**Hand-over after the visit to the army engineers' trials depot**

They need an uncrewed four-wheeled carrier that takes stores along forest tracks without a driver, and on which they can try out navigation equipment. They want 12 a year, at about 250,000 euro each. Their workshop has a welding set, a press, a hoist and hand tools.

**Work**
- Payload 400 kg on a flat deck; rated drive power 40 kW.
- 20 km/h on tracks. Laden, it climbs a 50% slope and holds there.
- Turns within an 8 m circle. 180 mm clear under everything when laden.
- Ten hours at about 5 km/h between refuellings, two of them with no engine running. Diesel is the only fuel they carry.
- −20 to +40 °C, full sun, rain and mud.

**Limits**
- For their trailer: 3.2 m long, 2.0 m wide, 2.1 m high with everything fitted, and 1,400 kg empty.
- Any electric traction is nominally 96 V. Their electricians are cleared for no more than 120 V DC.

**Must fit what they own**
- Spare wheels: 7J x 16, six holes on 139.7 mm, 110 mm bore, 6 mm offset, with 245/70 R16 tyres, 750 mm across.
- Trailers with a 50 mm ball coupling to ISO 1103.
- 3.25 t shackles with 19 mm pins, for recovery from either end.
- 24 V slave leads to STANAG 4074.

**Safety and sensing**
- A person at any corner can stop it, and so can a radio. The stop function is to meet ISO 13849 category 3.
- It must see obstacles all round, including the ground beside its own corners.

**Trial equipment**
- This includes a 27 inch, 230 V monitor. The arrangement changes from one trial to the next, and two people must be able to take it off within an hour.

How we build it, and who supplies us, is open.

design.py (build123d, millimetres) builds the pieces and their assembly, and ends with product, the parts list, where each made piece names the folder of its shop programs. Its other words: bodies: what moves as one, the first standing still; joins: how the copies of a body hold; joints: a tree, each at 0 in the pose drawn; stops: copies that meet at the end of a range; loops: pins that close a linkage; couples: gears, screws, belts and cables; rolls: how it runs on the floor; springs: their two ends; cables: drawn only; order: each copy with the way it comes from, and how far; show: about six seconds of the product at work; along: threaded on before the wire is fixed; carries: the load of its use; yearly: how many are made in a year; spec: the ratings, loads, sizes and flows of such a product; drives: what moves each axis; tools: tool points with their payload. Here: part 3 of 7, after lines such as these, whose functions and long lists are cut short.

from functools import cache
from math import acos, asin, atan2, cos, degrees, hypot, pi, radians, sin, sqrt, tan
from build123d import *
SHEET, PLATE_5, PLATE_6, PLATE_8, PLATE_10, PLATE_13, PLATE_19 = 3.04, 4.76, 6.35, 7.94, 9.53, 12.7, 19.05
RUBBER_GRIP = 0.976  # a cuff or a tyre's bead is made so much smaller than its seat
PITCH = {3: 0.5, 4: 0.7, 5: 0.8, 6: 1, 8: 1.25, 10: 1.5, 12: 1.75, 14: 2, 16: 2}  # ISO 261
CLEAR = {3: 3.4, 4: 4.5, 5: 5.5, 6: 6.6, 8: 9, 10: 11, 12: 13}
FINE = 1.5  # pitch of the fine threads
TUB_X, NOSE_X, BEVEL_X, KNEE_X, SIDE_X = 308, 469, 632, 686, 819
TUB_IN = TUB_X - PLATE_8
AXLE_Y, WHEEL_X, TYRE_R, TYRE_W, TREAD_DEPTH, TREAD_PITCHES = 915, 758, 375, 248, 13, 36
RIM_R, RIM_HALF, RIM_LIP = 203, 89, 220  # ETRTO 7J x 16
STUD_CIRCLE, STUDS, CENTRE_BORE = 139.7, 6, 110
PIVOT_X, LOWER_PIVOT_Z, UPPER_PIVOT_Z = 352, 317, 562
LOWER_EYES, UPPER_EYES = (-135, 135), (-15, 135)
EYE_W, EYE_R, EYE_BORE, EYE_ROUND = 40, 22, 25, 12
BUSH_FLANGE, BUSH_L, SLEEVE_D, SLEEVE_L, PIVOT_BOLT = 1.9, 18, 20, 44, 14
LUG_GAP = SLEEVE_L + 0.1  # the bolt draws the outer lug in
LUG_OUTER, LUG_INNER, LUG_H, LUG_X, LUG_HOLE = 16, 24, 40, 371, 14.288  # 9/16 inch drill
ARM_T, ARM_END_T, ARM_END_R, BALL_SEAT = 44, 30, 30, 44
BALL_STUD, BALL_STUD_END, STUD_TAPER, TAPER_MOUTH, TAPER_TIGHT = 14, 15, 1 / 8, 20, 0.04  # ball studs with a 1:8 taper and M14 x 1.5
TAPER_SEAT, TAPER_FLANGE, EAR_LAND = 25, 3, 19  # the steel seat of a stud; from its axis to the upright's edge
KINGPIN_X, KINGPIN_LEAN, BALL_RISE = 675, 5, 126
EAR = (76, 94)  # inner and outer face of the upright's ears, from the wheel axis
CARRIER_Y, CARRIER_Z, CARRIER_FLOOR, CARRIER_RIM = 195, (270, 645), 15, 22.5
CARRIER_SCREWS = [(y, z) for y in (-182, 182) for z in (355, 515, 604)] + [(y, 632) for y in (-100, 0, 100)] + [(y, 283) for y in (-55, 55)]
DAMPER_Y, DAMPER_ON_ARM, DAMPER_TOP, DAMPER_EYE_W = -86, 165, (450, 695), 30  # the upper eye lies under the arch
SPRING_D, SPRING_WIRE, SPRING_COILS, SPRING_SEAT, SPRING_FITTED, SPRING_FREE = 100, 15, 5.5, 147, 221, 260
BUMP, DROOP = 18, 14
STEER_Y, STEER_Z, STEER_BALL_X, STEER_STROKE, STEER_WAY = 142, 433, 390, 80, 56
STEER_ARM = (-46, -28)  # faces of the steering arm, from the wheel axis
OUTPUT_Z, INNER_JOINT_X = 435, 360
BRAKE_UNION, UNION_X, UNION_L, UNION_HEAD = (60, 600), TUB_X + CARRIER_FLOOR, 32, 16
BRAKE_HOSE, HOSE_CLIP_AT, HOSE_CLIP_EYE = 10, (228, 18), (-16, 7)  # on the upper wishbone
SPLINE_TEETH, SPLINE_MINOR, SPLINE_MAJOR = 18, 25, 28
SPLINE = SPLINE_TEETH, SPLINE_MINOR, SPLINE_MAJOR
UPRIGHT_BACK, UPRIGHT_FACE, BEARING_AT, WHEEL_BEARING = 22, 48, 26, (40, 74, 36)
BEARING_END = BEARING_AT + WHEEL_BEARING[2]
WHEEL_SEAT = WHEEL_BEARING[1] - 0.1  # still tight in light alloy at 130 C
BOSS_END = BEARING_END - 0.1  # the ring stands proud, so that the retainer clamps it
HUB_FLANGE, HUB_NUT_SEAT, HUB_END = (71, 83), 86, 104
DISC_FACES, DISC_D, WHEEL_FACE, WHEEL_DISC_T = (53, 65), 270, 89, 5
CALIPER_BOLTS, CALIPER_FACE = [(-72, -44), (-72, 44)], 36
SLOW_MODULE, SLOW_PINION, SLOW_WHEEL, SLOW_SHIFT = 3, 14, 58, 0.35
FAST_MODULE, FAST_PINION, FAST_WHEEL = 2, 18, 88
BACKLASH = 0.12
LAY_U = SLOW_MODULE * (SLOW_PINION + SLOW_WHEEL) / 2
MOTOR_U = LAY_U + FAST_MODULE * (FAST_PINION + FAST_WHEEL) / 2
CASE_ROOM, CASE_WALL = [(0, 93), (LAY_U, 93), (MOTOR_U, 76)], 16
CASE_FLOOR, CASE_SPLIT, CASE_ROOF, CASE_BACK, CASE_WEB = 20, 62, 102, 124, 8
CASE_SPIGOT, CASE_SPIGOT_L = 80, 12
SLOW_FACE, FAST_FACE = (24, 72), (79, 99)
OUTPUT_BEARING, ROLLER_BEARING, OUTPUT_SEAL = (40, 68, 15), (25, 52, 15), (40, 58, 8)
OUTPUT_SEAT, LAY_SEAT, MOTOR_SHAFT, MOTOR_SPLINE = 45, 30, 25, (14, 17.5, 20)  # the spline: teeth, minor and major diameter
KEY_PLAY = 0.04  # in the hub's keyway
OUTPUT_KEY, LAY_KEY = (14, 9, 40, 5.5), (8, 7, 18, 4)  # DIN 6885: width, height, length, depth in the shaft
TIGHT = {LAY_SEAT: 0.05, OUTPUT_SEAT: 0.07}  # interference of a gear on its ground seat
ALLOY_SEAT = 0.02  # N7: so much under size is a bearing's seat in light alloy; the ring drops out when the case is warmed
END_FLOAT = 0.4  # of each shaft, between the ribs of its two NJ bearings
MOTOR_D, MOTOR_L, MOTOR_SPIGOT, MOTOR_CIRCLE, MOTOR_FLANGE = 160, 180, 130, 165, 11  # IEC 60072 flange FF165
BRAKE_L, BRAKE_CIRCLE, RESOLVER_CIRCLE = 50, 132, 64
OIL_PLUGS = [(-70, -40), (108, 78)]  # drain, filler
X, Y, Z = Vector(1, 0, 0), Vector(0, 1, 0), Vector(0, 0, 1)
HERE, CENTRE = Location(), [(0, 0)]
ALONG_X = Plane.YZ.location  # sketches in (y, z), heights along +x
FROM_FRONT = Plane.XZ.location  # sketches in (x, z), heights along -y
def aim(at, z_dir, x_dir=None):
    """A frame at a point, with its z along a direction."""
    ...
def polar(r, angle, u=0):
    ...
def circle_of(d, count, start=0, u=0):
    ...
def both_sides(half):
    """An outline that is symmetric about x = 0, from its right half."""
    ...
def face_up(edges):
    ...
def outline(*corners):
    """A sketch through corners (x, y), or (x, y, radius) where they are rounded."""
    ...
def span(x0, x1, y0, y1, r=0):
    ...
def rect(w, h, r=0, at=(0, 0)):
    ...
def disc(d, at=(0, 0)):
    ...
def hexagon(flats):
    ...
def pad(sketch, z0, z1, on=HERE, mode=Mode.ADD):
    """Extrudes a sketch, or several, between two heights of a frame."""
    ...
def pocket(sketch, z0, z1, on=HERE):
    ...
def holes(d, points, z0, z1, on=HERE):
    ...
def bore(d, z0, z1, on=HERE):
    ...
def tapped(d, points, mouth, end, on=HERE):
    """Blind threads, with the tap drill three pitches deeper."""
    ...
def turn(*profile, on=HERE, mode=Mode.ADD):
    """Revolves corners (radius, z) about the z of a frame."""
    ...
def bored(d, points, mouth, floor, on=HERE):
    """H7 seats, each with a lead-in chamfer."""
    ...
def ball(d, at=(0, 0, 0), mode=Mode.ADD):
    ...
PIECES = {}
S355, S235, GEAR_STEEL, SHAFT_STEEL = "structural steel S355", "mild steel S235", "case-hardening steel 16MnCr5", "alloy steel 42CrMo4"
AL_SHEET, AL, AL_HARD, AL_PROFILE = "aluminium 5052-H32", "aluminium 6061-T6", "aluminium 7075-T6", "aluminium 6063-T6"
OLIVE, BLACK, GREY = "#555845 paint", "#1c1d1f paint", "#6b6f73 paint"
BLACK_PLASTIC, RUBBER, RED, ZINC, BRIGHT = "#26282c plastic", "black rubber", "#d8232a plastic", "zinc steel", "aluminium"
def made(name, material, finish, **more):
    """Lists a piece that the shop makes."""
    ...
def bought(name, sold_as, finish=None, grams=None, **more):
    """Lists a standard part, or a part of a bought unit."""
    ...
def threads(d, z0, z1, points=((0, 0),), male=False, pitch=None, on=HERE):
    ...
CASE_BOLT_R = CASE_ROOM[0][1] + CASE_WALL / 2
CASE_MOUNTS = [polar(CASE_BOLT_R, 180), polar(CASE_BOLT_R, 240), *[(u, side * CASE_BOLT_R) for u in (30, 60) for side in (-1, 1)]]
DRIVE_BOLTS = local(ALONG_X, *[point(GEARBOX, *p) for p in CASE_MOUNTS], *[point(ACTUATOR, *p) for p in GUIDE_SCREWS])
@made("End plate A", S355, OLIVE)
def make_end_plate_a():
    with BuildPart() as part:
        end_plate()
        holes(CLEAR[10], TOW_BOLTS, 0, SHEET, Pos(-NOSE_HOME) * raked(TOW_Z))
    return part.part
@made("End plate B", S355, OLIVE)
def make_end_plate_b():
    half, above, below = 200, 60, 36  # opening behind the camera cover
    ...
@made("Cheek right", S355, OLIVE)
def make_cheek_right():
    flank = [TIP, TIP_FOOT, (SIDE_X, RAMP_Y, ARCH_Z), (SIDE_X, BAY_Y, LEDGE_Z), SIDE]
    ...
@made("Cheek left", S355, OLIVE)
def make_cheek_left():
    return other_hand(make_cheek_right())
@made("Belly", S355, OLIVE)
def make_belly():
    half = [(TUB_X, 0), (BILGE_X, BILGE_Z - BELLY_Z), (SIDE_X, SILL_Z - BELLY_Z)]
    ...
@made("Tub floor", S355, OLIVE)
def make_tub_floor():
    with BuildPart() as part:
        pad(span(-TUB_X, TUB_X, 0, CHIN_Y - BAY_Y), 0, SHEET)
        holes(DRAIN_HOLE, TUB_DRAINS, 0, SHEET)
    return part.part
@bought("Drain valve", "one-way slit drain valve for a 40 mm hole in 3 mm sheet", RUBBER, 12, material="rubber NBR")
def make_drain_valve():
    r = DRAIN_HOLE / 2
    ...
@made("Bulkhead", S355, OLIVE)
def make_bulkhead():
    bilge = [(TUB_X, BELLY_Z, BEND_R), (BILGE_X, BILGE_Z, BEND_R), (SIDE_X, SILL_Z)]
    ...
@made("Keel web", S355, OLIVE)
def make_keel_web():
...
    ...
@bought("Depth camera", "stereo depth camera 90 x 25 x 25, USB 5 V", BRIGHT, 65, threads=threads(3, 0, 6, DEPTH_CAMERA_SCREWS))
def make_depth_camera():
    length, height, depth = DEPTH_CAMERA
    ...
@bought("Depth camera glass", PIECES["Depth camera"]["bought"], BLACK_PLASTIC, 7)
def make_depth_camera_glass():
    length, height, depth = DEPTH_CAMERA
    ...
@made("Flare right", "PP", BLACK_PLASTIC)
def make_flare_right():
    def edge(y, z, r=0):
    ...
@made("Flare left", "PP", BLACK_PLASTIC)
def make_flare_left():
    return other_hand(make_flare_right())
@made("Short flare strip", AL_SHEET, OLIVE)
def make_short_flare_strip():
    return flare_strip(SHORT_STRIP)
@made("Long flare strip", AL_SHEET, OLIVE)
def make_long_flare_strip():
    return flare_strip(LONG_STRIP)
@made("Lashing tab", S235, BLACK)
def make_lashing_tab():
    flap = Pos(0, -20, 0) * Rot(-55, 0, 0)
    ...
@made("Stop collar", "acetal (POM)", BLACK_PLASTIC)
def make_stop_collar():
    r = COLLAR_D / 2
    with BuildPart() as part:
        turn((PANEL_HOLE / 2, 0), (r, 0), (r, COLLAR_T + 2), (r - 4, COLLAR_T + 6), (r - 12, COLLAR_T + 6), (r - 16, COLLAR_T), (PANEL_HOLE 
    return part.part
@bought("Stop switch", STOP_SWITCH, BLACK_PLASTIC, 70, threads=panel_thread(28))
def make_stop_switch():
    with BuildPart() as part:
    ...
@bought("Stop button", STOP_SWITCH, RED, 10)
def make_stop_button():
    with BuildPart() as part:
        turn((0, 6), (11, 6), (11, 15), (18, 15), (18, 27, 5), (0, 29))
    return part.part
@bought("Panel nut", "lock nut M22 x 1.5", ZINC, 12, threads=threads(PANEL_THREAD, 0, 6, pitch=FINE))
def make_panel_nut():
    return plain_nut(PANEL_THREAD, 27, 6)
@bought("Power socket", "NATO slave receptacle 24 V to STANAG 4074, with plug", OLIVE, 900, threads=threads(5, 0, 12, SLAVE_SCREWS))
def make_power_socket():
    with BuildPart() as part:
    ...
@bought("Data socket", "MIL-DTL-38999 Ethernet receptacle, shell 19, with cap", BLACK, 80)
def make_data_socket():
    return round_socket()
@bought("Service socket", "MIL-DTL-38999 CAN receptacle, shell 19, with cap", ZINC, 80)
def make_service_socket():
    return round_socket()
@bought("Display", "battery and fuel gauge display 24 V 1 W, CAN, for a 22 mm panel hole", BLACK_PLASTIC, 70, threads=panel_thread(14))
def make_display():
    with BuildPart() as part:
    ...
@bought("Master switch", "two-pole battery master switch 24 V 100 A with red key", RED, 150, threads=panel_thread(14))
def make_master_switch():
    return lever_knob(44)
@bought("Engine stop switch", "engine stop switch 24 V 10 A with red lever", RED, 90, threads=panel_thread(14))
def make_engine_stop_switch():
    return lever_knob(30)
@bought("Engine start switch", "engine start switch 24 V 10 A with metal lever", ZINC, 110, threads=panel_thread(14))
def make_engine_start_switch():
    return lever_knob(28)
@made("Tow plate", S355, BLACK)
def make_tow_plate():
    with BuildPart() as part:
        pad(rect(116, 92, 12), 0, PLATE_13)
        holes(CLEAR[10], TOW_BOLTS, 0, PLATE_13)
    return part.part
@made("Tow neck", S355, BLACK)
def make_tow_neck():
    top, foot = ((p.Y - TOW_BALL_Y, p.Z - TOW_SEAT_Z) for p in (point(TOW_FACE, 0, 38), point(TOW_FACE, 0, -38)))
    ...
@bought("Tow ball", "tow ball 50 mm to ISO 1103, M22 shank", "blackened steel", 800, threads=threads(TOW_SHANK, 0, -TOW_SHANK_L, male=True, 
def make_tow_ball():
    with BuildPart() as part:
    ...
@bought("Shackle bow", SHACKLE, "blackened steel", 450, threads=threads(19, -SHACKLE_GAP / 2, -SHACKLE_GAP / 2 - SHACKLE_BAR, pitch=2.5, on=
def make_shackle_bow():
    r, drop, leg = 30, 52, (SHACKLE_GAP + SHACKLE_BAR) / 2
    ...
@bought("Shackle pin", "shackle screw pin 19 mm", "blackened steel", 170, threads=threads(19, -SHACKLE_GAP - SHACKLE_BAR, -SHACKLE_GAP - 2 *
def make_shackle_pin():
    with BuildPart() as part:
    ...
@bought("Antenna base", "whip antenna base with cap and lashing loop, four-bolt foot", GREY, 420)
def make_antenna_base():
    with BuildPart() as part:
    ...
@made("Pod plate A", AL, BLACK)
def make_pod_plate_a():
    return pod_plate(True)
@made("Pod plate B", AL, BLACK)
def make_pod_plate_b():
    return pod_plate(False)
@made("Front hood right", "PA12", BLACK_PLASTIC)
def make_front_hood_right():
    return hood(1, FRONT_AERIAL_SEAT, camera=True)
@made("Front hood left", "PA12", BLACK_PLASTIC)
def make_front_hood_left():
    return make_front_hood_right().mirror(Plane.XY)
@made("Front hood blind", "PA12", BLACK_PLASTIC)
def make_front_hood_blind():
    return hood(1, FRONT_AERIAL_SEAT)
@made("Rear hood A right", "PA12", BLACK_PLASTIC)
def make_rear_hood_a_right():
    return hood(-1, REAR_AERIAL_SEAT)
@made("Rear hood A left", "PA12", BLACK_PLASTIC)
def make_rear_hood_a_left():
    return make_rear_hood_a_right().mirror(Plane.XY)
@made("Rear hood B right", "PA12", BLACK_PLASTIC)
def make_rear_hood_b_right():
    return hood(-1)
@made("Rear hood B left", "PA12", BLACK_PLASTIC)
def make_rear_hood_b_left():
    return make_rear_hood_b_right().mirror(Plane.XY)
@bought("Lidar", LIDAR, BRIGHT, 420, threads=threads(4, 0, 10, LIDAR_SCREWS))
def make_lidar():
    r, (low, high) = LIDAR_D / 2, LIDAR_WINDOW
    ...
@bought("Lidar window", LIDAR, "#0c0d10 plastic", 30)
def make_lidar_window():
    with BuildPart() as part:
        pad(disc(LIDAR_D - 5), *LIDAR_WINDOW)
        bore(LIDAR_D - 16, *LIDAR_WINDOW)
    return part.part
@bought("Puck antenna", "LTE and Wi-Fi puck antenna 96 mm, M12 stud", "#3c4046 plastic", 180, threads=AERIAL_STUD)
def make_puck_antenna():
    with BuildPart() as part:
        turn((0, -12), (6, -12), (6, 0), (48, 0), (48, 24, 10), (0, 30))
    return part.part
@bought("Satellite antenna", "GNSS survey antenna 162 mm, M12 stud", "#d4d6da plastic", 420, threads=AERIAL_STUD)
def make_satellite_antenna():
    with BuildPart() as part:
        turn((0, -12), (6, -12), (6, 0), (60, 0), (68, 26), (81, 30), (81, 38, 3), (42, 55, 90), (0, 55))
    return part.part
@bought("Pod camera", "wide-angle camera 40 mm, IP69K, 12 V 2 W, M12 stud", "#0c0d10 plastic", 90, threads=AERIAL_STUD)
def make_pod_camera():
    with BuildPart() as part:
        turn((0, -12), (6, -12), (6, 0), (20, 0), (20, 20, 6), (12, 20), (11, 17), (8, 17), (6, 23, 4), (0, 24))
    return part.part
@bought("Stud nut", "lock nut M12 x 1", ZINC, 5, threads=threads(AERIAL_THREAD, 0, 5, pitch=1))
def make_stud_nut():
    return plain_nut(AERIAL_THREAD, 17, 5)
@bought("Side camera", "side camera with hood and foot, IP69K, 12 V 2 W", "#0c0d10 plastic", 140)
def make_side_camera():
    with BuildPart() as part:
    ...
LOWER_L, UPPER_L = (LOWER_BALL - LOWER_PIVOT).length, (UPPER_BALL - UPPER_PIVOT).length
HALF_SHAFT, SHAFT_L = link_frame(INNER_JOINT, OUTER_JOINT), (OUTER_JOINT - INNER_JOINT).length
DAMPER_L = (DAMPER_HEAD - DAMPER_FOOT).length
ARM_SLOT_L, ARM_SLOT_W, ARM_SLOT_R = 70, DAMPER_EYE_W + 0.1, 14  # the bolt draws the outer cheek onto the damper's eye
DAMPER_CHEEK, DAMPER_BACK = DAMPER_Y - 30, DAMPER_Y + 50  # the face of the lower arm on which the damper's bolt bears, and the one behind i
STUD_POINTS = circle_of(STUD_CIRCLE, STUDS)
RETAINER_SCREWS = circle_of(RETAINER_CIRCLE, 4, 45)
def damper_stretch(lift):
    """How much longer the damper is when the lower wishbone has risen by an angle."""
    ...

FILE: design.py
def pivots(eyes, z):
    """A frame in the middle of each eye of a wishbone, with its z toward the head of the bolt."""
    return [aim((PIVOT_X, y, z), Y * side, X) for y, side in zip(eyes, (-1, 1))]


CARRIER = Pos(TUB_X, 0, OUTPUT_Z) * ALONG_X
PIVOTS = pivots(LOWER_EYES, LOWER_PIVOT_Z) + pivots(UPPER_EYES, UPPER_PIVOT_Z)
LUGS = [(LUG_GAP / 2, LUG_GAP / 2 + LUG_OUTER), (-LUG_GAP / 2 - LUG_INNER, -LUG_GAP / 2)]


@made("Carrier", AL_HARD, OLIVE)
def make_carrier():
    (low, high), rim, ground = CARRIER_Z, 25, Pos(0, -OUTPUT_Z)
    root, tip = TUB_X - PIVOT_X, LUG_X - PIVOT_X
    lug = outline((root, -LUG_H / 2), (tip, -LUG_H / 2, EYE_ROUND), (tip, LUG_H / 2, EYE_ROUND), (root, LUG_H / 2))
    neck, waist = LOWER_EYES[1] + LUG_GAP / 2, (LOWER_PIVOT_Z + 52, UPPER_PIVOT_Z - 62)
    recess = both_sides([(neck, low - 20), (neck, waist[0], 8), (CARRIER_Y + 20, waist[0]), (CARRIER_Y + 20, waist[1]), (neck, waist[1], 8), (neck, high - rim, 12)])
    with BuildPart() as part:
        pad(span(-CARRIER_Y, CARRIER_Y, low, high, 28), 0, CARRIER_RIM, ground)
        pocket(outline(*recess), CARRIER_FLOOR, CARRIER_RIM, ground)
        pad(outline((-70, low), (70, low), (70, low + rim, 8), (-70, low + rim, 8)), 0, CARRIER_RIM, ground)
        for pivot in PIVOTS:
            for faces, d in zip(LUGS, (LUG_HOLE, PIVOT_BOLT)):
                pad(lug, *faces, CARRIER.inverse() * pivot)
                bore(d, *faces, CARRIER.inverse() * pivot)
        bore(CASE_SPIGOT, 0, CARRIER_FLOOR)
        holes(STEER_WAY, [(STEER_Y, STEER_Z)], 0, CARRIER_FLOOR, ground)
        holes(CLEAR[8], CARRIER_SCREWS + DRIVE_BOLTS, 0, CARRIER_RIM, ground)
        holes(CLEAR[12], [BRAKE_UNION], 0, CARRIER_FLOOR, ground)
    return part.part


def wishbone(edge, length, eyes, joint_side):
    """The features that both wishbones share: plan, rounded eyes, thinned end and ball joint seat."""
    half = ARM_T / 2
    pad(outline(*edge), -half, half)
    side_view = outline((-EYE_R, -half, EYE_ROUND), (length + 50, -half), (length + 50, half), (-EYE_R, half, EYE_ROUND))
    pad(side_view, -200, 200, FROM_FRONT, Mode.INTERSECT)
    for side in (-1, 1):
        pocket(span(length - 62, length + 50, -100, 100), side * ARM_END_T / 2, side * half)
    bored(BALL_SEAT, [(length, 0)], joint_side * ARM_END_T / 2, -joint_side * half)
    for y in eyes:
        bore(EYE_BORE, -y - EYE_W / 2, -y + EYE_W / 2, FROM_FRONT)


def arm_nose(length, left, right):
    return [(length + ARM_END_R, left, 26), (length + ARM_END_R, right, 26)]


@made("Lower wishbone", AL_HARD, BLACK)
def make_lower_wishbone():
    inner, outer = LOWER_EYES[1] - EYE_W / 2, LOWER_EYES[1] + EYE_W / 2
    edge = [(-EYE_R, inner), (-EYE_R, outer), (32, outer, 20), *arm_nose(LOWER_L, 22, -22), (262, -68, 60), (198, DAMPER_CHEEK, 20), (132, DAMPER_CHEEK, 20),
            (32, -outer, 20), (-EYE_R, -outer), (-EYE_R, -inner), (36, -inner, 12), (100, -88, 12), (120, DAMPER_BACK, 12), (238, DAMPER_BACK, 12), (262, -20, 12), (262, 28, 12), (42, inner, 12)]
    with BuildPart() as part:
        wishbone(edge, LOWER_L, LOWER_EYES, -1)
        pocket(rect(ARM_SLOT_L, ARM_SLOT_W, ARM_SLOT_R, (DAMPER_ON_ARM, DAMPER_Y)), -ARM_T, ARM_T)
        holes(12.2, [(DAMPER_ON_ARM, 0)], -DAMPER_CHEEK, -DAMPER_Y, FROM_FRONT)
        holes(12, [(DAMPER_ON_ARM, 0)], -DAMPER_Y, -DAMPER_BACK, FROM_FRONT)
    return part.part


@made("Upper wishbone", AL_HARD, BLACK)
def make_upper_wishbone():
    (a0, a1), (b0, b1) = ((y - EYE_W / 2, y + EYE_W / 2) for y in UPPER_EYES)
    edge = [(-EYE_R, b0), (-EYE_R, b1), (30, b1, 20), (250, 46, 60), *arm_nose(UPPER_L, 25, -30), (UPPER_L - 40, -30, 20), (UPPER_L - 70, -20, 20), (70, -20, 20),
            (32, a0, 20), (-EYE_R, a0), (-EYE_R, a1), (212, a1, 12), (212, 33, 12), (48, b0, 12)]
    with BuildPart() as part:
        wishbone(edge, UPPER_L, UPPER_EYES, 1)
        tapped(6, [HOSE_CLIP_AT], ARM_T / 2, ARM_T / 2 - 12)
    return part.part


@bought("Hose clip", "rubber-lined P-clip 10 mm, M6", ZINC, 9)
def make_hose_clip():
    with BuildPart() as part:
        pad(span(-7, 7, HOSE_CLIP_EYE[0], 8), 0, 2)
        pad(disc(BRAKE_HOSE + 3.6, HOSE_CLIP_EYE), -7, 7, ALONG_X)
        holes(BRAKE_HOSE, [HOSE_CLIP_EYE], -7, 7, ALONG_X)
        bore(CLEAR[6], 0, 2)
    return part.part


@made("Pivot bush", "acetal (POM)", BLACK_PLASTIC)
def make_pivot_bush():
    r, seat = SLEEVE_D / 2 + 0.05, EYE_BORE / 2 + 0.045  # pressing in closes the bore by 0.1
    with BuildPart() as part:
        turn((r, -BUSH_L), (seat - 0.5, -BUSH_L), (seat, 1 - BUSH_L), (seat, 0), (17, 0), (17, BUSH_FLANGE - 1), (15, BUSH_FLANGE), (r, BUSH_FLANGE))  # the bevel leads into the fork
    return part.part


@made("Pivot sleeve", "stainless steel 17-4PH", "stainless steel")
def make_pivot_sleeve():  # takes the pivot screw's preload; from bar in condition H1150
    r, half = SLEEVE_D / 2 - 0.04, SLEEVE_L / 2
    with BuildPart() as part:
        turn((7.25, -half), (r - 0.5, -half), (r, 0.5 - half), (r, half - 0.5), (r - 0.5, half), (7.25, half))
    return part.part


def ball_socket(d):
    """The seat of a ball, open toward +z."""
    ball(d + 0.1, mode=Mode.SUBTRACT)
    turn((0, 0), (d * 1.5, d * 0.75), (0, d * 0.75), mode=Mode.SUBTRACT)


BALL_NECK, EAR_T = BALL_RISE - EAR[1], EAR[1] - EAR[0]


def taper_r(depth):
    """The radius of a stud's taper, so far inside the upright."""
    return (TAPER_MOUTH - STUD_TAPER * (TAPER_FLANGE + depth)) / 2


def ball_stud(d, seat):
    """A ball with its tapered stud along +z; seat is where the upright begins."""
    r, neck, small_end, tip = BALL_STUD / 2, 0.27 * d, EAR_T - 2, seat + EAR_T + BALL_STUD_END
    mouth = (TAPER_MOUTH + TAPER_TIGHT) / 2
    with BuildPart() as part:
        ball(d)
        turn((0, 0), (neck, 0), (neck, 0.45 * d), (mouth, seat - TAPER_FLANGE - 3), (mouth, seat - TAPER_FLANGE),
             (taper_r(small_end) + TAPER_TIGHT / 2, seat + small_end), (r, seat + small_end), (r, tip - 1), (r - 1, tip), (0, tip))
    return part.part


def stud_thread(seat):
    return threads(BALL_STUD, seat + EAR_T - 2, seat + EAR_T + BALL_STUD_END, male=True, pitch=FINE)


@made("Taper seat", SHAFT_STEEL, "blackened steel")
def make_taper_seat():  # pressed into the upright; the stud's nut draws its flange home
    r, end = TAPER_SEAT / 2 + 0.03, EAR_T - 0.5
    with BuildPart() as part:
        turn((TAPER_MOUTH / 2, -TAPER_FLANGE), (15, -TAPER_FLANGE), (15, 0), (r, 0), (r, end - 1.5), (r - 0.5, end), (taper_r(end), end))
    return part.part


@bought("Ball stud nut", "flanged all-metal lock nut M14 x 1.5, class 10", ZINC, 35, threads=threads(BALL_STUD, 0, 13, pitch=FINE))
def make_ball_stud_nut():
    with BuildPart() as part:
        pad(disc(31), 0, 3)
        pad(hexagon(21), 3, 13)
        bore(BALL_STUD, 0, 13)
    return part.part


BALL_JOINT = "press-in suspension ball joint 44 mm, 1:8 taper stud M14 x 1.5"  # its dust boot is left off


@bought("Ball joint socket", BALL_JOINT, ZINC, 220)
def make_ball_joint_socket():
    r, half = BALL_SEAT / 2 + 0.04, ARM_END_T / 2
    with BuildPart() as part:
        turn((0, -half - 5), (r - 6, -half - 5), (r + 3, -half - 3), (r + 3, -half), (r, -half), (r, half - 3), (r - 1, half - 2), (0, half - 2))
        ball_socket(30)
    return part.part


@bought("Ball joint stud", BALL_JOINT, ZINC, 180, threads=stud_thread(BALL_NECK))
def make_ball_joint_stud():
    return ball_stud(30, BALL_NECK)


@made("Upright", AL_HARD, BLACK)
def make_upright():
    (low, high), half, tip = STEER_ARM, 22, STEER_Y + EAR_LAND
    spine = [(-half, EAR[1]), (-half, -EAR[1]), (half, -EAR[1]), (half, -62, 8), (112, low, 30), (tip, low), (tip, high), (112, high, 30), (62, -14, 8), (52, 30, 30), (half, 54, 8), (half, EAR[1])]
    boss = [(-half, 54, 8), (-56, 26, 30), (-56, -26, 30), (-half, -54, 8)]
    with BuildPart() as part:
        pad(outline(spine[0], *boss, *spine[1:]), UPRIGHT_BACK, UPRIGHT_FACE)
        pad(disc(104), UPRIGHT_BACK, BOSS_END)
        pad(outline((0, 66), (-half, 66), (-half, 57, 8), (-85, 57, 12), (-85, -57, 12), (-half, -57, 8), (-half, -66), (0, -66)), UPRIGHT_BACK, CALIPER_FACE)
        pad(span(STEER_Y - 22, tip, low, high), -EAR_LAND, UPRIGHT_BACK)
        for side in (-1, 1):
            pad(span(-half, half, side * EAR[0], side * EAR[1]), -side * KINGPIN_LEAN - EAR_LAND, UPRIGHT_BACK)
            holes(TAPER_SEAT, [(0, -side * KINGPIN_LEAN)], -side * EAR[0], -side * EAR[1], FROM_FRONT)
        holes(TAPER_SEAT, [(STEER_Y, 0)], -low, -high, FROM_FRONT)
        bored(WHEEL_SEAT, CENTRE, BOSS_END, BEARING_AT)
        bore(WHEEL_BEARING[1] - 7, UPRIGHT_BACK, BEARING_AT)
        holes(CLEAR[10], CALIPER_BOLTS, UPRIGHT_BACK, CALIPER_FACE)
        tapped(6, RETAINER_SCREWS, BOSS_END, BOSS_END - 12)
    return part.part


def bearing_ring(size, outer):
    """One ring of a rolling bearing (bore, outside, width); the outer one takes in the rolling parts and shields."""
    r0, r1, width = size[0] / 2, size[1] / 2, size[2]
    inner_top, outer_foot = r0 + 0.3 * (r1 - r0), r1 - 0.27 * (r1 - r0)
    with BuildPart() as part:
        if outer:
            turn((inner_top + 0.03, 0.6), (outer_foot, 0.6), (outer_foot, 0), (r1 - 0.6, 0), (r1, 0.6), (r1, width - 0.6), (r1 - 0.6, width),
                 (outer_foot, width), (outer_foot, width - 0.6), (inner_top + 0.03, width - 0.6))
        else:
            turn((r0, 0.6), (r0 + 0.6, 0), (inner_top, 0), (inner_top, width), (r0 + 0.6, width), (r0, width - 0.6))
    return part.part


HUB_BEARING = "sealed double-row wheel bearing DAC 40 x 74 x 36"


@bought("Wheel bearing outer", HUB_BEARING, "steel", 420)
def make_wheel_bearing_outer():
    return bearing_ring(WHEEL_BEARING, True)


@bought("Wheel bearing inner", HUB_BEARING, "steel", 200)
def make_wheel_bearing_inner():
    return bearing_ring(WHEEL_BEARING, False)


@made("Bearing retainer", "stainless steel 304", "stainless steel")
def make_bearing_retainer():
    with BuildPart() as part:
        pad(disc(110), 0, SHEET)
        bore(WHEEL_BEARING[1] - 8, 0, SHEET)
        holes(CLEAR[6], RETAINER_SCREWS, 0, SHEET)
    return part.part


def spline_corners(play=0, spline=SPLINE):
    """The serration of the half shaft's ends, or of the motor's shaft."""
    teeth, minor, major = spline
    step, root, tip = 360 / teeth, minor / 2 - 0.05 - play, major / 2 - play
    return [polar(r, step * (k + share)) for k in range(teeth) for r, share in ((root, -0.38), (tip, -0.12), (tip, 0.12), (root, 0.38))]


@made("Hub", SHAFT_STEEL, ZINC)
def make_hub():
    r, seat, pilot, (back, face) = SPLINE_MINOR / 2, WHEEL_BEARING[0] / 2 + 0.01, CENTRE_BORE / 2 - 0.1, HUB_FLANGE
    start = BEARING_AT + 1
    with BuildPart() as part:
        turn((r, start), (seat - 0.6, start), (seat, start + 1.5), (seat, BEARING_END), (25, BEARING_END), (29, back), (82, back), (82, face), (pilot, face),
             (pilot, HUB_END - 1), (pilot - 1, HUB_END), (pilot - 6, HUB_END), (pilot - 9, HUB_NUT_SEAT), (r, HUB_NUT_SEAT))
        pocket(outline(*spline_corners()), start, HUB_NUT_SEAT)
        holes(12.5, STUD_POINTS, back, face)
    return part.part


@bought("Wheel stud", "knurled wheel stud M12 x 1.5 x 42", ZINC, 45, threads=threads(12, 16, 42, male=True, pitch=FINE))
def make_wheel_stud():
    with BuildPart() as part:
        turn((0, -4), (9, -4), (9, 0), (6.295, 0), (6.295, 11), (6, 12), (6, 41), (5, 42), (0, 42))
    return part.part


@bought("Wheel nut", "wheel nut M12 x 1.5, 19 mm hexagon", "chrome", 35, threads=threads(12, 0, 22, pitch=FINE))
def make_wheel_nut():
    with BuildPart() as part:
        pad(hexagon(19), 3, 18)
        turn((0, 0), (12, 0), (12, 3), (9, 3), (9, 26, 5), (0, 26))
        bore(12, 0, 22)
    return part.part


@bought("Axle nut", "flanged axle lock nut M22 x 1.5", ZINC, 90, threads=threads(22, 0, 18, pitch=FINE))
def make_axle_nut():
    with BuildPart() as part:
        pad(disc(46), 0, 4)
        pad(hexagon(32), 4, 18)
        bore(22, 0, 18)
    return part.part


@bought("Brake disc", "solid brake disc 270 x 12, 6 x 139.7", "cast iron", 3900)
def make_brake_disc():
    (back, front), r = DISC_FACES, DISC_D / 2
    with BuildPart() as part:
        turn((CENTRE_BORE / 2, HUB_FLANGE[1]), (84, HUB_FLANGE[1]), (84, back), (r, back), (r, front), (90, front), (90, WHEEL_FACE, 3), (CENTRE_BORE / 2, WHEEL_FACE))
        holes(CLEAR[12], STUD_POINTS, HUB_FLANGE[1], WHEEL_FACE)
    return part.part


CALIPER_PORT = (-116, 0, 16)


@bought("Brake caliper", "hydraulic brake caliper, 38 mm piston, with pads", BLACK, 1900, threads=threads(10, CALIPER_FACE, CALIPER_FACE + 14, CALIPER_BOLTS))
def make_brake_caliper():
    with BuildPart() as part:
        pad(outline((-94, -56, 6), (-94, 56, 6), (-138, 56, 12), (-154, 0, 120), (-138, -56, 12)), CALIPER_FACE, 82)
        pad([span(-100, x + 11, y - 11, y + 11, 5) for x, y in CALIPER_BOLTS], CALIPER_FACE, CALIPER_FACE + 14)
        pad(disc(50, CALIPER_PORT[:2]), CALIPER_PORT[2], CALIPER_FACE)
        bore(DISC_D + 5, DISC_FACES[0] - 0.3, DISC_FACES[1] + 0.3)
        holes(10, CALIPER_BOLTS, CALIPER_FACE, CALIPER_FACE + 14)
    return part.part


@bought("Brake union", "brake line bulkhead union M12", "brass", 45, threads=threads(12, 0, -UNION_L, male=True))
def make_brake_union():
    with BuildPart() as part:
        pad(disc(12), -UNION_L, UNION_HEAD)
        pad(hexagon(19), 0, 8)
        bore(3.3, -UNION_L, UNION_HEAD)
    return part.part


@bought("Wheel", "steel wheel 7J x 16, 6 x 139.7, eight windows", BLACK, 11000, material=S235)
def make_wheel():
    face, well, wall = KINGPIN_X + WHEEL_FACE - WHEEL_X, 184, 4
    outside = [(RIM_LIP, RIM_HALF + 11), (RIM_LIP, RIM_HALF), (RIM_R, RIM_HALF), (RIM_R, 56), (well, 38)]
    inside = [(well - wall, 40), (RIM_R - wall, 58), (RIM_R - wall, RIM_HALF), (RIM_R, RIM_HALF + wall), (RIM_LIP - wall, RIM_HALF + wall), (RIM_LIP - wall, RIM_HALF + 11)]
    window = outline((102, 0, 7), (166, -38, 7), (166, 38, 7))
    with BuildPart() as part:
        turn(*inside, *outside, *[(r, -z, *rest) for r, z, *rest in reversed(inside + outside)])
        pad(disc(2 * well - wall), face, face + WHEEL_DISC_T)
        pocket([Rot(0, 0, 45 * k) * window for k in range(8)], face, face + WHEEL_DISC_T)
        bore(CENTRE_BORE, face, face + WHEEL_DISC_T)
        holes(CLEAR[12], STUD_POINTS, face, face + WHEEL_DISC_T)
        pad(disc(9), 0, 34, Rot(0, 0, 112) * aim((well + 7, 0, 48), (-1, 0, 2)))  # valve
    return part.part


SHOULDER_LUG = [(42, 34), (53, 14), (78, -3), (130, 0), (130, 40), (78, 40), (54, 47)]  # across, round the tyre
CENTRE_LUG = [(-3, -24), (11, -37), (21, -22), (33, -25), (47, 7), (32, 22), (21, 7), (8, 10)]


@bought("Tyre", "mud tyre 245/70 R16", "#2e2f31 rubber", 17000, material="rubber NR")
def make_tyre():
    half, base, bead = TYRE_W / 2, TYRE_R - TREAD_DEPTH, RUBBER_GRIP * RIM_R

    def section(*side):
        return [*side, *[(r, -z, *rest) for r, z, *rest in reversed(side)]]
    lugs = [outline(*[(side * (c + 6), side * a) for a, c in lug]) for lug in (SHOULDER_LUG, CENTRE_LUG) for side in (-1, 1)]
    with BuildPart() as part:
        extrude([Rot(0, 0, 360 * k / TREAD_PITCHES) * Pos(300, 0) * ALONG_X * lug for k in range(TREAD_PITCHES) for lug in lugs], TYRE_R - 299)
        turn(*section((320, half - 30), (320, half - 2), (354, half - 14), (370, half - 40), (TYRE_R, 36)), mode=Mode.INTERSECT)
        turn(*section((bead, RIM_HALF), (RIM_LIP + 1, RIM_HALF), (RIM_LIP + 4, RIM_HALF + 15), (270, half, 110), (315, half - 6), (base - 12, half - 26), (base, 60)))
        turn(*section((bead - 1, RIM_HALF - 16), (RIM_LIP + 8, RIM_HALF - 12), (280, half - 14), (base - 30, half - 30), (base - 12, 56)), mode=Mode.SUBTRACT)
    return part.part


COIL_OVER = "coil-over damper 416 mm with spring seats and inner stops"
PISTON = (175, 195)


def damper_eye(z):
    half = DAMPER_EYE_W / 2
    turn((0, -half), (15, -half), (18, 1.5 - half), (18, half - 1.5), (15, half), (0, half), on=Pos(0, 0, z) * FROM_FRONT)
    holes(12.1, [(0, z)], -DAMPER_EYE_W, DAMPER_EYE_W, FROM_FRONT)


@bought("Damper body", COIL_OVER, "#4a4c4e paint", 1700)
def make_damper_body():
    guide = SPRING_D / 2 - SPRING_WIRE - 1
    with BuildPart() as part:
        turn((0, 10), (12, 10), (12, 48), (28, 54), (28, SPRING_SEAT - 18), (40, SPRING_SEAT - 18), (40, SPRING_SEAT - 8), (SPRING_D / 2, SPRING_SEAT - 8),
             (SPRING_D / 2, SPRING_SEAT), (guide, SPRING_SEAT), (guide, SPRING_SEAT + 8), (28, SPRING_SEAT + 8), (28, 252, 3), (0, 252))
        damper_eye(0)
        bore(46, PISTON[0] + damper_stretch(BUMP), PISTON[1] + damper_stretch(-DROOP))
        bore(18, PISTON[1], 252)
    return part.part


@bought("Damper rod", COIL_OVER, "chrome", 900)
def make_damper_rod():
    seat, guide = SPRING_SEAT + SPRING_FITTED, SPRING_D / 2 - SPRING_WIRE - 1
    with BuildPart() as part:
        turn((0, PISTON[0]), (22.95, PISTON[0]), (22.95, PISTON[1]), (8.96, PISTON[1]), (8.96, seat - 6), (guide, seat - 6), (guide, seat),
             (SPRING_D / 2, seat), (SPRING_D / 2, seat + 4), (12, seat + 12), (12, DAMPER_L - 10), (0, DAMPER_L - 10))
        damper_eye(DAMPER_L)
    return part.part


@bought("Road spring", f"coil-over spring {SPRING_FREE} mm, 150 N/mm, SiCr wire, shot-peened and pre-set to solid", BLACK, 2600)
def make_road_spring():
    r, closed = (SPRING_D - SPRING_WIRE) / 2, SPRING_WIRE + 1
    pitch = (SPRING_FITTED - 2 * closed - 2) / SPRING_COILS

    def on_wire(turns):
        active = min(max(turns - 1, 0), SPRING_COILS)
        return Vector(*polar(r, 360 * turns), 1 + closed * (turns - active) + pitch * active)
    wire = Wire([Edge.make_tangent_arc(on_wire(k / 2), Y * (-1) ** k, on_wire((k + 1) / 2)) for k in range(round(2 * (SPRING_COILS + 2)))])
    with BuildPart() as part:
        sweep(aim(on_wire(0), Y, X) * disc(SPRING_WIRE), wire)
        pad(disc(SPRING_D + 10), 0, SPRING_FITTED, mode=Mode.INTERSECT)  # ground ends
    return part.part



DRIVE_SHAFT = "constant-velocity half shaft 1500 Nm with plunging inner joint, fixed outer joint, snap ring and clamped boots"
BELL_D, CAGE_D, RACE_D = 72, 54, 36
OUTPUT_NOSE, SOCKET_SPLINE, SOCKET_DEPTH = -8, 36, 46
SOCKET_GROOVE, SNAP_WIRE = (29, 6), 2  # behind the output shaft's spline: room for the broach's chips, and seat of the snap ring
STUB_AT = INNER_JOINT_X - TUB_IN + OUTPUT_NOSE
SNAP_AT = STUB_AT + SOCKET_SPLINE


def joint_bell():
    """The outer race of a constant-velocity joint, open toward -z."""
    ball(BELL_D)
    pocket(disc(BELL_D + 2), -BELL_D, -9)
    pocket(disc(BELL_D + 2), UPRIGHT_BACK - 1, BELL_D)


@bought("Inner joint", DRIVE_SHAFT, "blackened steel", 800)
def make_inner_joint():
    root = SPLINE_MINOR / 2 - SNAP_WIRE - 0.1
    with BuildPart() as part:
        joint_bell()
        turn((0, 20), (26, 20), (26, 34), (19, 38), (19, STUB_AT), (0, STUB_AT))
        pad(outline(*spline_corners(0.04)), STUB_AT, SNAP_AT)
        turn((0, 0), (root, 0), (root, SNAP_WIRE), (12, SNAP_WIRE), (12, 5), (11, 6), (0, 6), on=Pos(0, 0, SNAP_AT))
        turn((0, -10), (CAGE_D / 2 + 0.05, -10), (CAGE_D / 2 + 0.05, 12), (14, 31), (0, 31), mode=Mode.SUBTRACT)
    return part.part

@bought("Snap ring", DRIVE_SHAFT, "blackened steel", 2, material="spring steel")
def make_snap_ring():  # round wire; closes into its groove as the stub goes in, and springs out behind the spline
    with BuildPart() as part:
        revolve(FROM_FRONT * disc(SNAP_WIRE, (SPLINE_MINOR / 2 + 0.7 - SNAP_WIRE / 2, SNAP_AT + SNAP_WIRE / 2)), Axis.Z, 330)
    return part.part


@bought("Outer joint", DRIVE_SHAFT, "blackened steel", 850, threads=threads(22, HUB_NUT_SEAT - 4, HUB_END + 4, male=True, pitch=FINE))
def make_outer_joint():
    with BuildPart() as part:
        joint_bell()
        pad(disc(50), UPRIGHT_BACK - 2, BEARING_AT)
        pad(outline(*spline_corners(0.04)), BEARING_AT, HUB_NUT_SEAT - 4)
        pad(disc(22), HUB_NUT_SEAT - 4, HUB_END + 4)
        ball(CAGE_D + 0.1, mode=Mode.SUBTRACT)
    return part.part


@bought("Joint cage", DRIVE_SHAFT, "steel", 200)
def make_joint_cage():
    with BuildPart() as part:
        ball(CAGE_D)
        pad(disc(CAGE_D + 2), -10, 10, mode=Mode.INTERSECT)
        ball(RACE_D + 0.1, mode=Mode.SUBTRACT)
    return part.part


@bought("Half shaft", DRIVE_SHAFT, BLACK, 1400)
def make_half_shaft():
    with BuildPart() as part:
        turn((0, 0), (11, 0), (11, 40), (14, 50), (14, SHAFT_L - 50), (11, SHAFT_L - 40), (11, SHAFT_L), (0, SHAFT_L))
        ball(RACE_D)
        ball(RACE_D, (0, 0, SHAFT_L))
    return part.part


BOOT_CUFFS = [(38.2, 3, 10), (16.8, 84, 92)]  # outside radius, from and to: on the bell and on the shaft


@bought("Joint boot", DRIVE_SHAFT, RUBBER, 90, material="rubber CR")
def make_joint_boot():
    (bell, start, _), (shaft, _, end) = BOOT_CUFFS
    folds = [(bell, start), (bell, 14), (44, 21), (39, 28), (44, 35), (33, 42), (40, 49), (26, 56), (33, 63), (20, 70), (25, 76), (shaft, 82), (shaft, end)]
    with BuildPart() as part:
        turn(*folds, *[(r - 3, z) for r, z in reversed(folds)])
    return part.part


def boot_band(r, start, end):
    with BuildPart() as part:
        turn((r - 0.1, start + 1), (r + 0.6, start + 1), (r + 0.6, end - 1), (r - 0.1, end - 1))
    return part.part


@bought("Large boot band", DRIVE_SHAFT, "stainless steel", 7)
def make_large_boot_band():
    return boot_band(*BOOT_CUFFS[0])


@bought("Small boot band", DRIVE_SHAFT, "stainless steel", 3)
def make_small_boot_band():
    return boot_band(*BOOT_CUFFS[1])


def case_outline(wall):
    """The line that runs round the three shafts' rooms, so far outside them."""
    circles = [(u, r + wall) for u, r in CASE_ROOM]
    (u0, r0), (u1, r1), (u2, r2) = circles
    lean = degrees(acos((r1 - r2) / (u2 - u1)))
    arcs = [(u0, r0, 90, 270), (u1, r1, -90, -lean), (u2, r2, -lean, lean), (u1, r1, lean, 90)]
    runs = [[polar(r, a, u) for a in (a0, (a0 + a1) / 2, a1)] for u, r, a0, a1 in arcs]
    return face_up([e for run, after in zip(runs, runs[1:] + runs[:1]) for e in (Edge.make_three_point_arc(*run), Edge.make_line(run[-1], after[0]))])


NOSE_BOLT_R = CASE_ROOM[2][1] + CASE_WALL / 2
CASE_SCREWS = ([polar(CASE_BOLT_R, a) for a in (90, 150, 210, 270)] + [polar(CASE_BOLT_R, a, LAY_U) for a in (-90, 90)]
               + [polar(NOSE_BOLT_R, a, MOTOR_U) for a in (-72, 0, 72)])
CASE_DOWELS, DOWEL_D, DOWEL_DEPTH = [polar(CASE_BOLT_R, 120), polar(NOSE_BOLT_R, -25, MOTOR_U)], 6, 12
DOWEL_SLOT = (DOWEL_D + 1, DOWEL_D + 0.04)  # length and width: the second dowel only keeps the cover from turning about the first
DOWEL_SLOT_AT = aim(CASE_DOWELS[1], Z, Vector(CASE_DOWELS[1]) - Vector(CASE_DOWELS[0]))
CASE_JACKS = [polar(CASE_BOLT_R, 135), polar(NOSE_BOLT_R, -12, MOTOR_U)]  # two of the case's screws, run in here, lift the cover off its dowels
MOTOR_SCREWS = circle_of(MOTOR_CIRCLE, 4, 45)
MOTOR_THREAD, MOTOR_DRILL = 17, 19.5  # depths of the motor screws' holes, which end short of the oil
CASE_SCREW_SINK, CASE_THREAD, MOTOR_SPIGOT_L, PINION_WAY, SEAT_WALL = 14, 15, 4, 44, 9
WEB_HOLE, WEB_HOLES = 42, circle_of(106, 6, 30)
OUTPUT_BEARING_AT = CASE_FLOOR - OUTPUT_BEARING[2]
SEAL_AT = -6  # the seal goes in, and comes out, from the wheel's side
SEAL_FLOOR, SEAL_WAY = SEAL_AT + OUTPUT_SEAL[2], OUTPUT_SEAL[1] - 6


@made("Gear case", AL, BRIGHT)
def make_gear_case():
    with BuildPart() as part:
        pad(case_outline(CASE_WALL), 0, CASE_SPLIT)
        pad(disc(CASE_SPIGOT - 0.1), -CASE_SPIGOT_L, 0)
        pocket(case_outline(0), CASE_WEB, CASE_SPLIT)
        pad([disc(OUTPUT_BEARING[1] + 2 * SEAT_WALL), disc(ROLLER_BEARING[1] + 2 * SEAT_WALL, (LAY_U, 0))], CASE_WEB, CASE_FLOOR)
        bored(OUTPUT_BEARING[1] - ALLOY_SEAT, CENTRE, CASE_FLOOR, OUTPUT_BEARING_AT)
        bored(OUTPUT_SEAL[1], CENTRE, -CASE_SPIGOT_L, SEAL_FLOOR)
        bore(SEAL_WAY, SEAL_FLOOR, OUTPUT_BEARING_AT)
        bored(ROLLER_BEARING[1] - ALLOY_SEAT, [(LAY_U, 0)], CASE_FLOOR, CASE_FLOOR - ROLLER_BEARING[2])
        holes(ROLLER_BEARING[1] - 8, [(LAY_U, 0)], CASE_FLOOR - ROLLER_BEARING[2] - 1, CASE_FLOOR)
        holes(DOWEL_D, CASE_DOWELS, CASE_SPLIT - DOWEL_DEPTH, CASE_SPLIT)
        tapped(6, CASE_SCREWS, CASE_SPLIT, CASE_SPLIT - CASE_THREAD)
        tapped(8, CASE_MOUNTS, 0, 20)
    return part.part


@made("Gear cover", AL, BRIGHT)
def make_gear_cover():
    shafts, motor, seat_floor = [(0, 0), (LAY_U, 0)], Pos(MOTOR_U, 0), SHAFT_END + END_FLOAT
    hollow = [(-57, 86, 55), (92, 86, 12), (92, 44, 12), (66, 44, 12)]
    with BuildPart() as part:
        pad(case_outline(CASE_WALL), CASE_SPLIT, CASE_BACK)
        pocket(case_outline(0), CASE_SPLIT, CASE_ROOF)
        pocket(outline(*hollow, *[(u, -v, r) for u, v, r in reversed(hollow)]), CASE_ROOF, CASE_BACK - CASE_WEB)
        pad(disc(ROLLER_BEARING[1] + 2 * SEAT_WALL), CASE_ROOF, CASE_BACK - CASE_WEB)
        bored(ROLLER_BEARING[1] - ALLOY_SEAT, shafts, CASE_ROOF, seat_floor)
        holes(ROLLER_BEARING[1] - 8, shafts, CASE_ROOF, seat_floor + 1)
        bore(PINION_WAY, CASE_ROOF, CASE_BACK, motor)
        bored(MOTOR_SPIGOT, CENTRE, CASE_BACK, CASE_BACK - MOTOR_SPIGOT_L, motor)
        holes(10, MOTOR_SCREWS, CASE_BACK, CASE_BACK - MOTOR_THREAD, motor)
        holes(10 - PITCH[10], MOTOR_SCREWS, CASE_BACK, CASE_BACK - MOTOR_DRILL, motor)
        holes(12, OIL_PLUGS, CASE_ROOF, CASE_BACK)
        holes(DOWEL_D, CASE_DOWELS[:1], CASE_SPLIT, CASE_SPLIT + DOWEL_DEPTH)
        pocket(rect(*DOWEL_SLOT, DOWEL_SLOT[1] / 2), CASE_SPLIT, CASE_SPLIT + DOWEL_DEPTH, DOWEL_SLOT_AT)
        holes(CLEAR[6], CASE_SCREWS, CASE_SPLIT, CASE_BACK)
        holes(6, CASE_JACKS, CASE_SPLIT, CASE_SPLIT + CASE_THREAD)
        holes(CLEAR[6], CASE_JACKS, CASE_SPLIT + CASE_THREAD, CASE_BACK)
        holes(11, CASE_SCREWS + CASE_JACKS, CASE_BACK - CASE_SCREW_SINK, CASE_BACK)
    return part.part


def gear_outline(module, teeth, shift=0):
    """Involute teeth of 20 degrees, the first on +x."""
    # The roots are drawn sharp, without the fillet that a hob's rounded tip leaves
    pressure, pitch_r = radians(20), module * teeth / 2
    base, root, tip = pitch_r * cos(pressure), pitch_r - (1.25 - shift) * module, pitch_r + (1 + shift) * module

    def half_tooth(r):
        roll = acos(min(base / r, 1))
        return degrees((module * (pi / 2 + 2 * shift * tan(pressure)) - BACKLASH) / (2 * pitch_r) + tan(pressure) - pressure - tan(roll) + roll)
    start = max(base, root)
    stages = [(start, tip)] if root > base else [(start, pitch_r), (pitch_r, tip)]
    edges = []
    for k in range(teeth):
        middle = 360 * k / teeth
        for side in (-1, 1):
            edges += [Edge.make_three_point_arc(*[polar(r, middle + side * half_tooth(r)) for r in (a, (a + b) / 2, b)]) for a, b in stages]
            if root < base:
                edges.append(Edge.make_line(*[polar(r, middle + side * half_tooth(base)) for r in (root, base)]))
        edges.append(Edge.make_line(*[polar(tip, middle + side * half_tooth(tip)) for side in (-1, 1)]))
        edges.append(Edge.make_line(polar(root, middle + half_tooth(start)), polar(root, middle + 360 / teeth - half_tooth(start))))
    return face_up(edges)


def keyway_top(seat, key):
    return seat / 2 - key[3] + key[1] + 0.3


def keyed_bore(seat, key, z0, z1):
    bore(seat, z0, z1)
    pocket(span(0, keyway_top(seat, key), -(key[0] + KEY_PLAY) / 2, (key[0] + KEY_PLAY) / 2), z0, z1)


def key_frame(seat, key, z):
    return Pos(seat / 2 - key[3], 0, z) * ALONG_X


def key_outline(key):
    return rect(key[0], key[2], key[0] / 2)


OUTPUT_KEY_AT = key_frame(OUTPUT_SEAT, OUTPUT_KEY, sum(SLOW_FACE) / 2)
LAY_KEY_AT = key_frame(LAY_SEAT, LAY_KEY, (FAST_FACE[0] + CASE_ROOF) / 2)
SHAFT_END = CASE_ROOF + ROLLER_BEARING[2]
# m5. With the N7 seat this takes 0.025 of a C4 bearing's 0.05 to 0.085 of play, and 0.045 at -20 C.
JOURNAL_R, NOSE_R = ROLLER_BEARING[0] / 2 + 0.006, OUTPUT_BEARING[0] / 2 + 0.007


@made("Output gear", GEAR_STEEL, "steel")
def make_output_gear():
    with BuildPart() as part:
        pad(gear_outline(SLOW_MODULE, SLOW_WHEEL, -SLOW_SHIFT), *SLOW_FACE)
        keyed_bore(OUTPUT_SEAT, OUTPUT_KEY, *SLOW_FACE)
        holes(WEB_HOLE, WEB_HOLES, *SLOW_FACE)
    return part.part


@made("Lay gear", GEAR_STEEL, "steel")
def make_lay_gear():
    with BuildPart() as part:
        pad(gear_outline(FAST_MODULE, FAST_WHEEL), *FAST_FACE)
        pad(disc(43), FAST_FACE[1], CASE_ROOF)
        keyed_bore(LAY_SEAT, LAY_KEY, FAST_FACE[0], CASE_ROOF)
        holes(WEB_HOLE, WEB_HOLES, *FAST_FACE)
    return part.part


PINION_FACE, LAY_PINION_FACE = (FAST_FACE[0] - 1, FAST_FACE[1] + 1), (SLOW_FACE[0] - 1, SLOW_FACE[1] + 1)


@made("Motor pinion", GEAR_STEEL, "steel")
def make_motor_pinion():
    with BuildPart() as part:
        pad(gear_outline(FAST_MODULE, FAST_PINION), *PINION_FACE)
        bore(MOTOR_SPLINE[1], *PINION_FACE)
        pocket(outline(*spline_corners(0, MOTOR_SPLINE)), *PINION_FACE)  # 28 MPa on the flanks at 75 Nm
    return part.part


PINION_WASHER = 3


@bought("Pinion washer", "shaft end washer 6.4 x 26 x 3", "blackened steel", 12)
def make_pinion_washer():
    return round_tube(26, (26 - 6.4) / 2, PINION_WASHER)


LAYSHAFT_START = CASE_FLOOR - ROLLER_BEARING[2]


@made("Layshaft", GEAR_STEEL, "steel")
def make_layshaft():
    seat = (LAY_SEAT + TIGHT[LAY_SEAT]) / 2
    with BuildPart() as part:
        turn((0, LAYSHAFT_START), (JOURNAL_R - 0.6, LAYSHAFT_START), (JOURNAL_R, LAYSHAFT_START + 1), (JOURNAL_R, CASE_FLOOR), (16, CASE_FLOOR), (16, LAY_PINION_FACE[0]),
             (17.5, LAY_PINION_FACE[0]), (17.5, FAST_FACE[0]), (seat, FAST_FACE[0]), (seat, CASE_ROOF - 1), (seat - 0.5, CASE_ROOF), (JOURNAL_R, CASE_ROOF),
             (JOURNAL_R, SHAFT_END - 1), (JOURNAL_R - 0.6, SHAFT_END), (0, SHAFT_END))
        pad(gear_outline(SLOW_MODULE, SLOW_PINION, SLOW_SHIFT), *LAY_PINION_FACE)
        pocket(key_outline(LAY_KEY), 0, LAY_KEY[1], LAY_KEY_AT)
    return part.part


@made("Output shaft", SHAFT_STEEL, "steel")
def make_output_shaft():
    seat, (front, back) = (OUTPUT_SEAT + TIGHT[OUTPUT_SEAT]) / 2, SLOW_FACE
    with BuildPart() as part:
        turn((0, OUTPUT_NOSE), (NOSE_R - 0.6, OUTPUT_NOSE), (NOSE_R, OUTPUT_NOSE + 1.5), (NOSE_R, CASE_FLOOR), (25, CASE_FLOOR), (25, front), (seat, front),
             (seat, back - 2), (seat - 0.6, back - 0.5), (JOURNAL_R, back - 0.5), (JOURNAL_R, SHAFT_END - 1), (JOURNAL_R - 0.6, SHAFT_END), (0, SHAFT_END))
        bore(SPLINE_MINOR, OUTPUT_NOSE, OUTPUT_NOSE + SOCKET_DEPTH)
        pocket(outline(*spline_corners()), OUTPUT_NOSE, OUTPUT_NOSE + SOCKET_SPLINE)
        bore(SOCKET_GROOVE[0], OUTPUT_NOSE + SOCKET_SPLINE, OUTPUT_NOSE + SOCKET_SPLINE + SOCKET_GROOVE[1])
        pocket(key_outline(OUTPUT_KEY), 0, OUTPUT_KEY[1], OUTPUT_KEY_AT)
    return part.part


def parallel_key(key):
    with BuildPart() as part:
        pad(key_outline(key), 0, key[1])
    return part.part


@bought("Output key", "parallel key DIN 6885 A 14 x 9 x 40", "steel", 37)
def make_output_key():
    return parallel_key(OUTPUT_KEY)


@bought("Lay key", "parallel key DIN 6885 A 8 x 7 x 18", "steel", 7)
def make_lay_key():
    return parallel_key(LAY_KEY)


@made("Gear spacer", S355, "steel")
def make_gear_spacer():
    r, start = ROLLER_BEARING[0] / 2 + 0.1, SLOW_FACE[1]
    with BuildPart() as part:
        turn((r + 0.6, start), (25, start), (25, start + 4), (16, start + 4), (16, CASE_ROOF), (r, CASE_ROOF), (r, start + 0.6))
    return part.part


@bought("Output bearing outer", "cylindrical roller bearing NJ 1008 C4, 40 x 68 x 15", "steel", 160)
def make_output_bearing_outer():
    return bearing_ring(OUTPUT_BEARING, True)

@bought("Output bearing inner", PIECES["Output bearing outer"]["bought"], "steel", 60)
def make_output_bearing_inner():
    return bearing_ring(OUTPUT_BEARING, False)


@bought("Roller bearing outer", "cylindrical roller bearing NJ 205 C4, 25 x 52 x 15", "steel", 100)
def make_roller_bearing_outer():
    return bearing_ring(ROLLER_BEARING, True)


@bought("Roller bearing inner", PIECES["Roller bearing outer"]["bought"], "steel", 40)
def make_roller_bearing_inner():
    return bearing_ring(ROLLER_BEARING, False)


@bought("Shaft seal", "radial shaft seal DIN 3760 AS 40 x 58 x 8, NBR", RUBBER, 18, material="rubber NBR")
def make_shaft_seal():
    r0, r1, width = OUTPUT_SEAL[0] / 2, OUTPUT_SEAL[1] / 2 + 0.15, OUTPUT_SEAL[2]  # the sprung lip is drawn as it lies on the shaft
    with BuildPart() as part:
        turn((r0 + 1, 0), (r1, 0), (r1, width), (r1 - 2, width), (r1 - 2, 2), (r0 + 3, 2), (r0 + 3, width - 1), (r0, width - 1), (r0, width - 3))
    return part.part


@bought("Oil plug", "sealing plug M12 with hexagon socket", ZINC, 16, threads=threads(12, 0, -12, male=True))
def make_oil_plug():
    with BuildPart() as part:
        turn((0, -12), (5, -12), (6, -11), (6, 0), (8.5, 0), (8.5, 4), (0, 4))
        pocket(hexagon(6), -1, 4)
    return part.part


@bought("Breather plug", "filler plug M12 with breather valve", "brass", 22, threads=threads(12, 0, -12, male=True))
def make_breather_plug():
    with BuildPart() as part:
        turn((2, -12), (5, -12), (6, -11), (6, 9), (8, 9), (8, 14, 2), (0, 14), (0, 9), (2, 9))
        pad(hexagon(17), 0, 6)
        bore(4, 0, 6)
        holes(2, [(0, 7.5)], -6, 6, FROM_FRONT)
    return part.part


@bought("Dowel", "ISO2338 6x20")
def make_dowel():
    with BuildPart() as part:
        turn((0, 0), (2.4, 0), (3, 0.6), (3, 19.4), (2.4, 20), (0, 20))
    return part.part


TRACTION_MOTOR = "liquid-cooled permanent-magnet motor 96 V 10 kW, 52 Nm rated, 75 Nm peak, 3600 rpm, IP67, splined shaft, with thermistor"
BRAKE_SCREWS, RESOLVER_SCREWS = circle_of(BRAKE_CIRCLE, 3, 60), circle_of(RESOLVER_CIRCLE, 2, 90)
MOTOR_PLUG, TAIL_D = (92, 0, 85), 20
COOLANT_HOSE, MOTOR_NIPPLES = 19, [(0, MOTOR_D / 2 + 18, z) for z in (128, 158)]


@bought("Motor stator", TRACTION_MOTOR, GREY, 13000, threads=threads(6, MOTOR_L, MOTOR_L - 14, BRAKE_SCREWS))
def make_motor_stator():
    r, spigot = MOTOR_D / 2, MOTOR_SPIGOT / 2 - 0.02
    with BuildPart() as part:
        turn((0, -3), (spigot - 0.5, -3), (spigot, -2.5), (spigot, 0), (70, 0), (70, 26), (r, 32), (r, MOTOR_L - 4), (r - 4, MOTOR_L), (0, MOTOR_L))
        holes(22, MOTOR_SCREWS, MOTOR_FLANGE, MOTOR_L)  # ways for the key
        pad(rect(146, 146, 14), 0, MOTOR_FLANGE)
        pad(span(r - 12, r + 26, -32, 32, 6), 35, MOTOR_PLUG[2])  # terminal box
        for x, y, z in MOTOR_NIPPLES:
            pad(disc(13, (x, z)), 2 - r, -y, FROM_FRONT)
        bore(MOTOR_SHAFT + 0.1, -3, 28)
        bore(102, 28, MOTOR_L - 28)
        bore(TAIL_D + 0.1, MOTOR_L - 28, MOTOR_L)
        holes(CLEAR[10], MOTOR_SCREWS, 0, MOTOR_FLANGE)
        holes(6, BRAKE_SCREWS, MOTOR_L - 14, MOTOR_L)
    return part.part


TAIL_KEY = (6, 6, 16, 3.5)
ROTOR_TIP = PINION_FACE[0] - CASE_BACK + 0.5  # short of the pinion's face, so that the end screw clamps it


@bought("Motor rotor", TRACTION_MOTOR, "steel", 6000, threads=threads(6, ROTOR_TIP, ROTOR_TIP + 16))
def make_motor_rotor():
    shoulder, r, tail = PINION_FACE[1] - CASE_BACK, MOTOR_SHAFT / 2, MOTOR_L + BRAKE_L
    with BuildPart() as part:
        turn((0, shoulder), (r, shoulder), (r, 28.1), (50, 28.1), (50, MOTOR_L - 28.1),
             (TAIL_D / 2, MOTOR_L - 28.1), (TAIL_D / 2, tail + 4), (6.01, tail + 4), (6.01, tail + 16), (0, tail + 16))
        pad(outline(*spline_corners(0.04, MOTOR_SPLINE)), ROTOR_TIP, shoulder)
        bore(6, ROTOR_TIP, ROTOR_TIP + 16)
        pad(key_outline(TAIL_KEY), 0, TAIL_KEY[1], key_frame(TAIL_D, TAIL_KEY, MOTOR_L + 12))
    return part.part


PARKING_BRAKE = "spring-applied brake 60 Nm, 24 V 40 W, with cable release"
BRAKE_RELEASE = (90, 0, 38)


@bought("Parking brake", PARKING_BRAKE, "blackened steel", 3200, threads=threads(4, BRAKE_L, BRAKE_L - 10, RESOLVER_SCREWS))
def make_parking_brake():
    with BuildPart() as part:
        turn((15, 0), (75, 0), (75, BRAKE_L, 3), (15, BRAKE_L), (15, 18.2), (58, 18.2), (58, 5.8), (15, 5.8))
        pad(disc(14, BRAKE_RELEASE[1:]), 70, BRAKE_RELEASE[0], ALONG_X)
        holes(CLEAR[6], BRAKE_SCREWS, 0, BRAKE_L)
        holes(4, RESOLVER_SCREWS, BRAKE_L - 10, BRAKE_L)
    return part.part


@bought("Parking brake rotor", PARKING_BRAKE, "#8a6f4d plastic", 300)
def make_parking_brake_rotor():
    with BuildPart() as part:
        pad(disc(112), 6, 18)
        keyed_bore(TAIL_D, TAIL_KEY, 6, 18)
    return part.part


RELEASE_CABLES = [(x, 18, 18) for x in (-30, -15)]
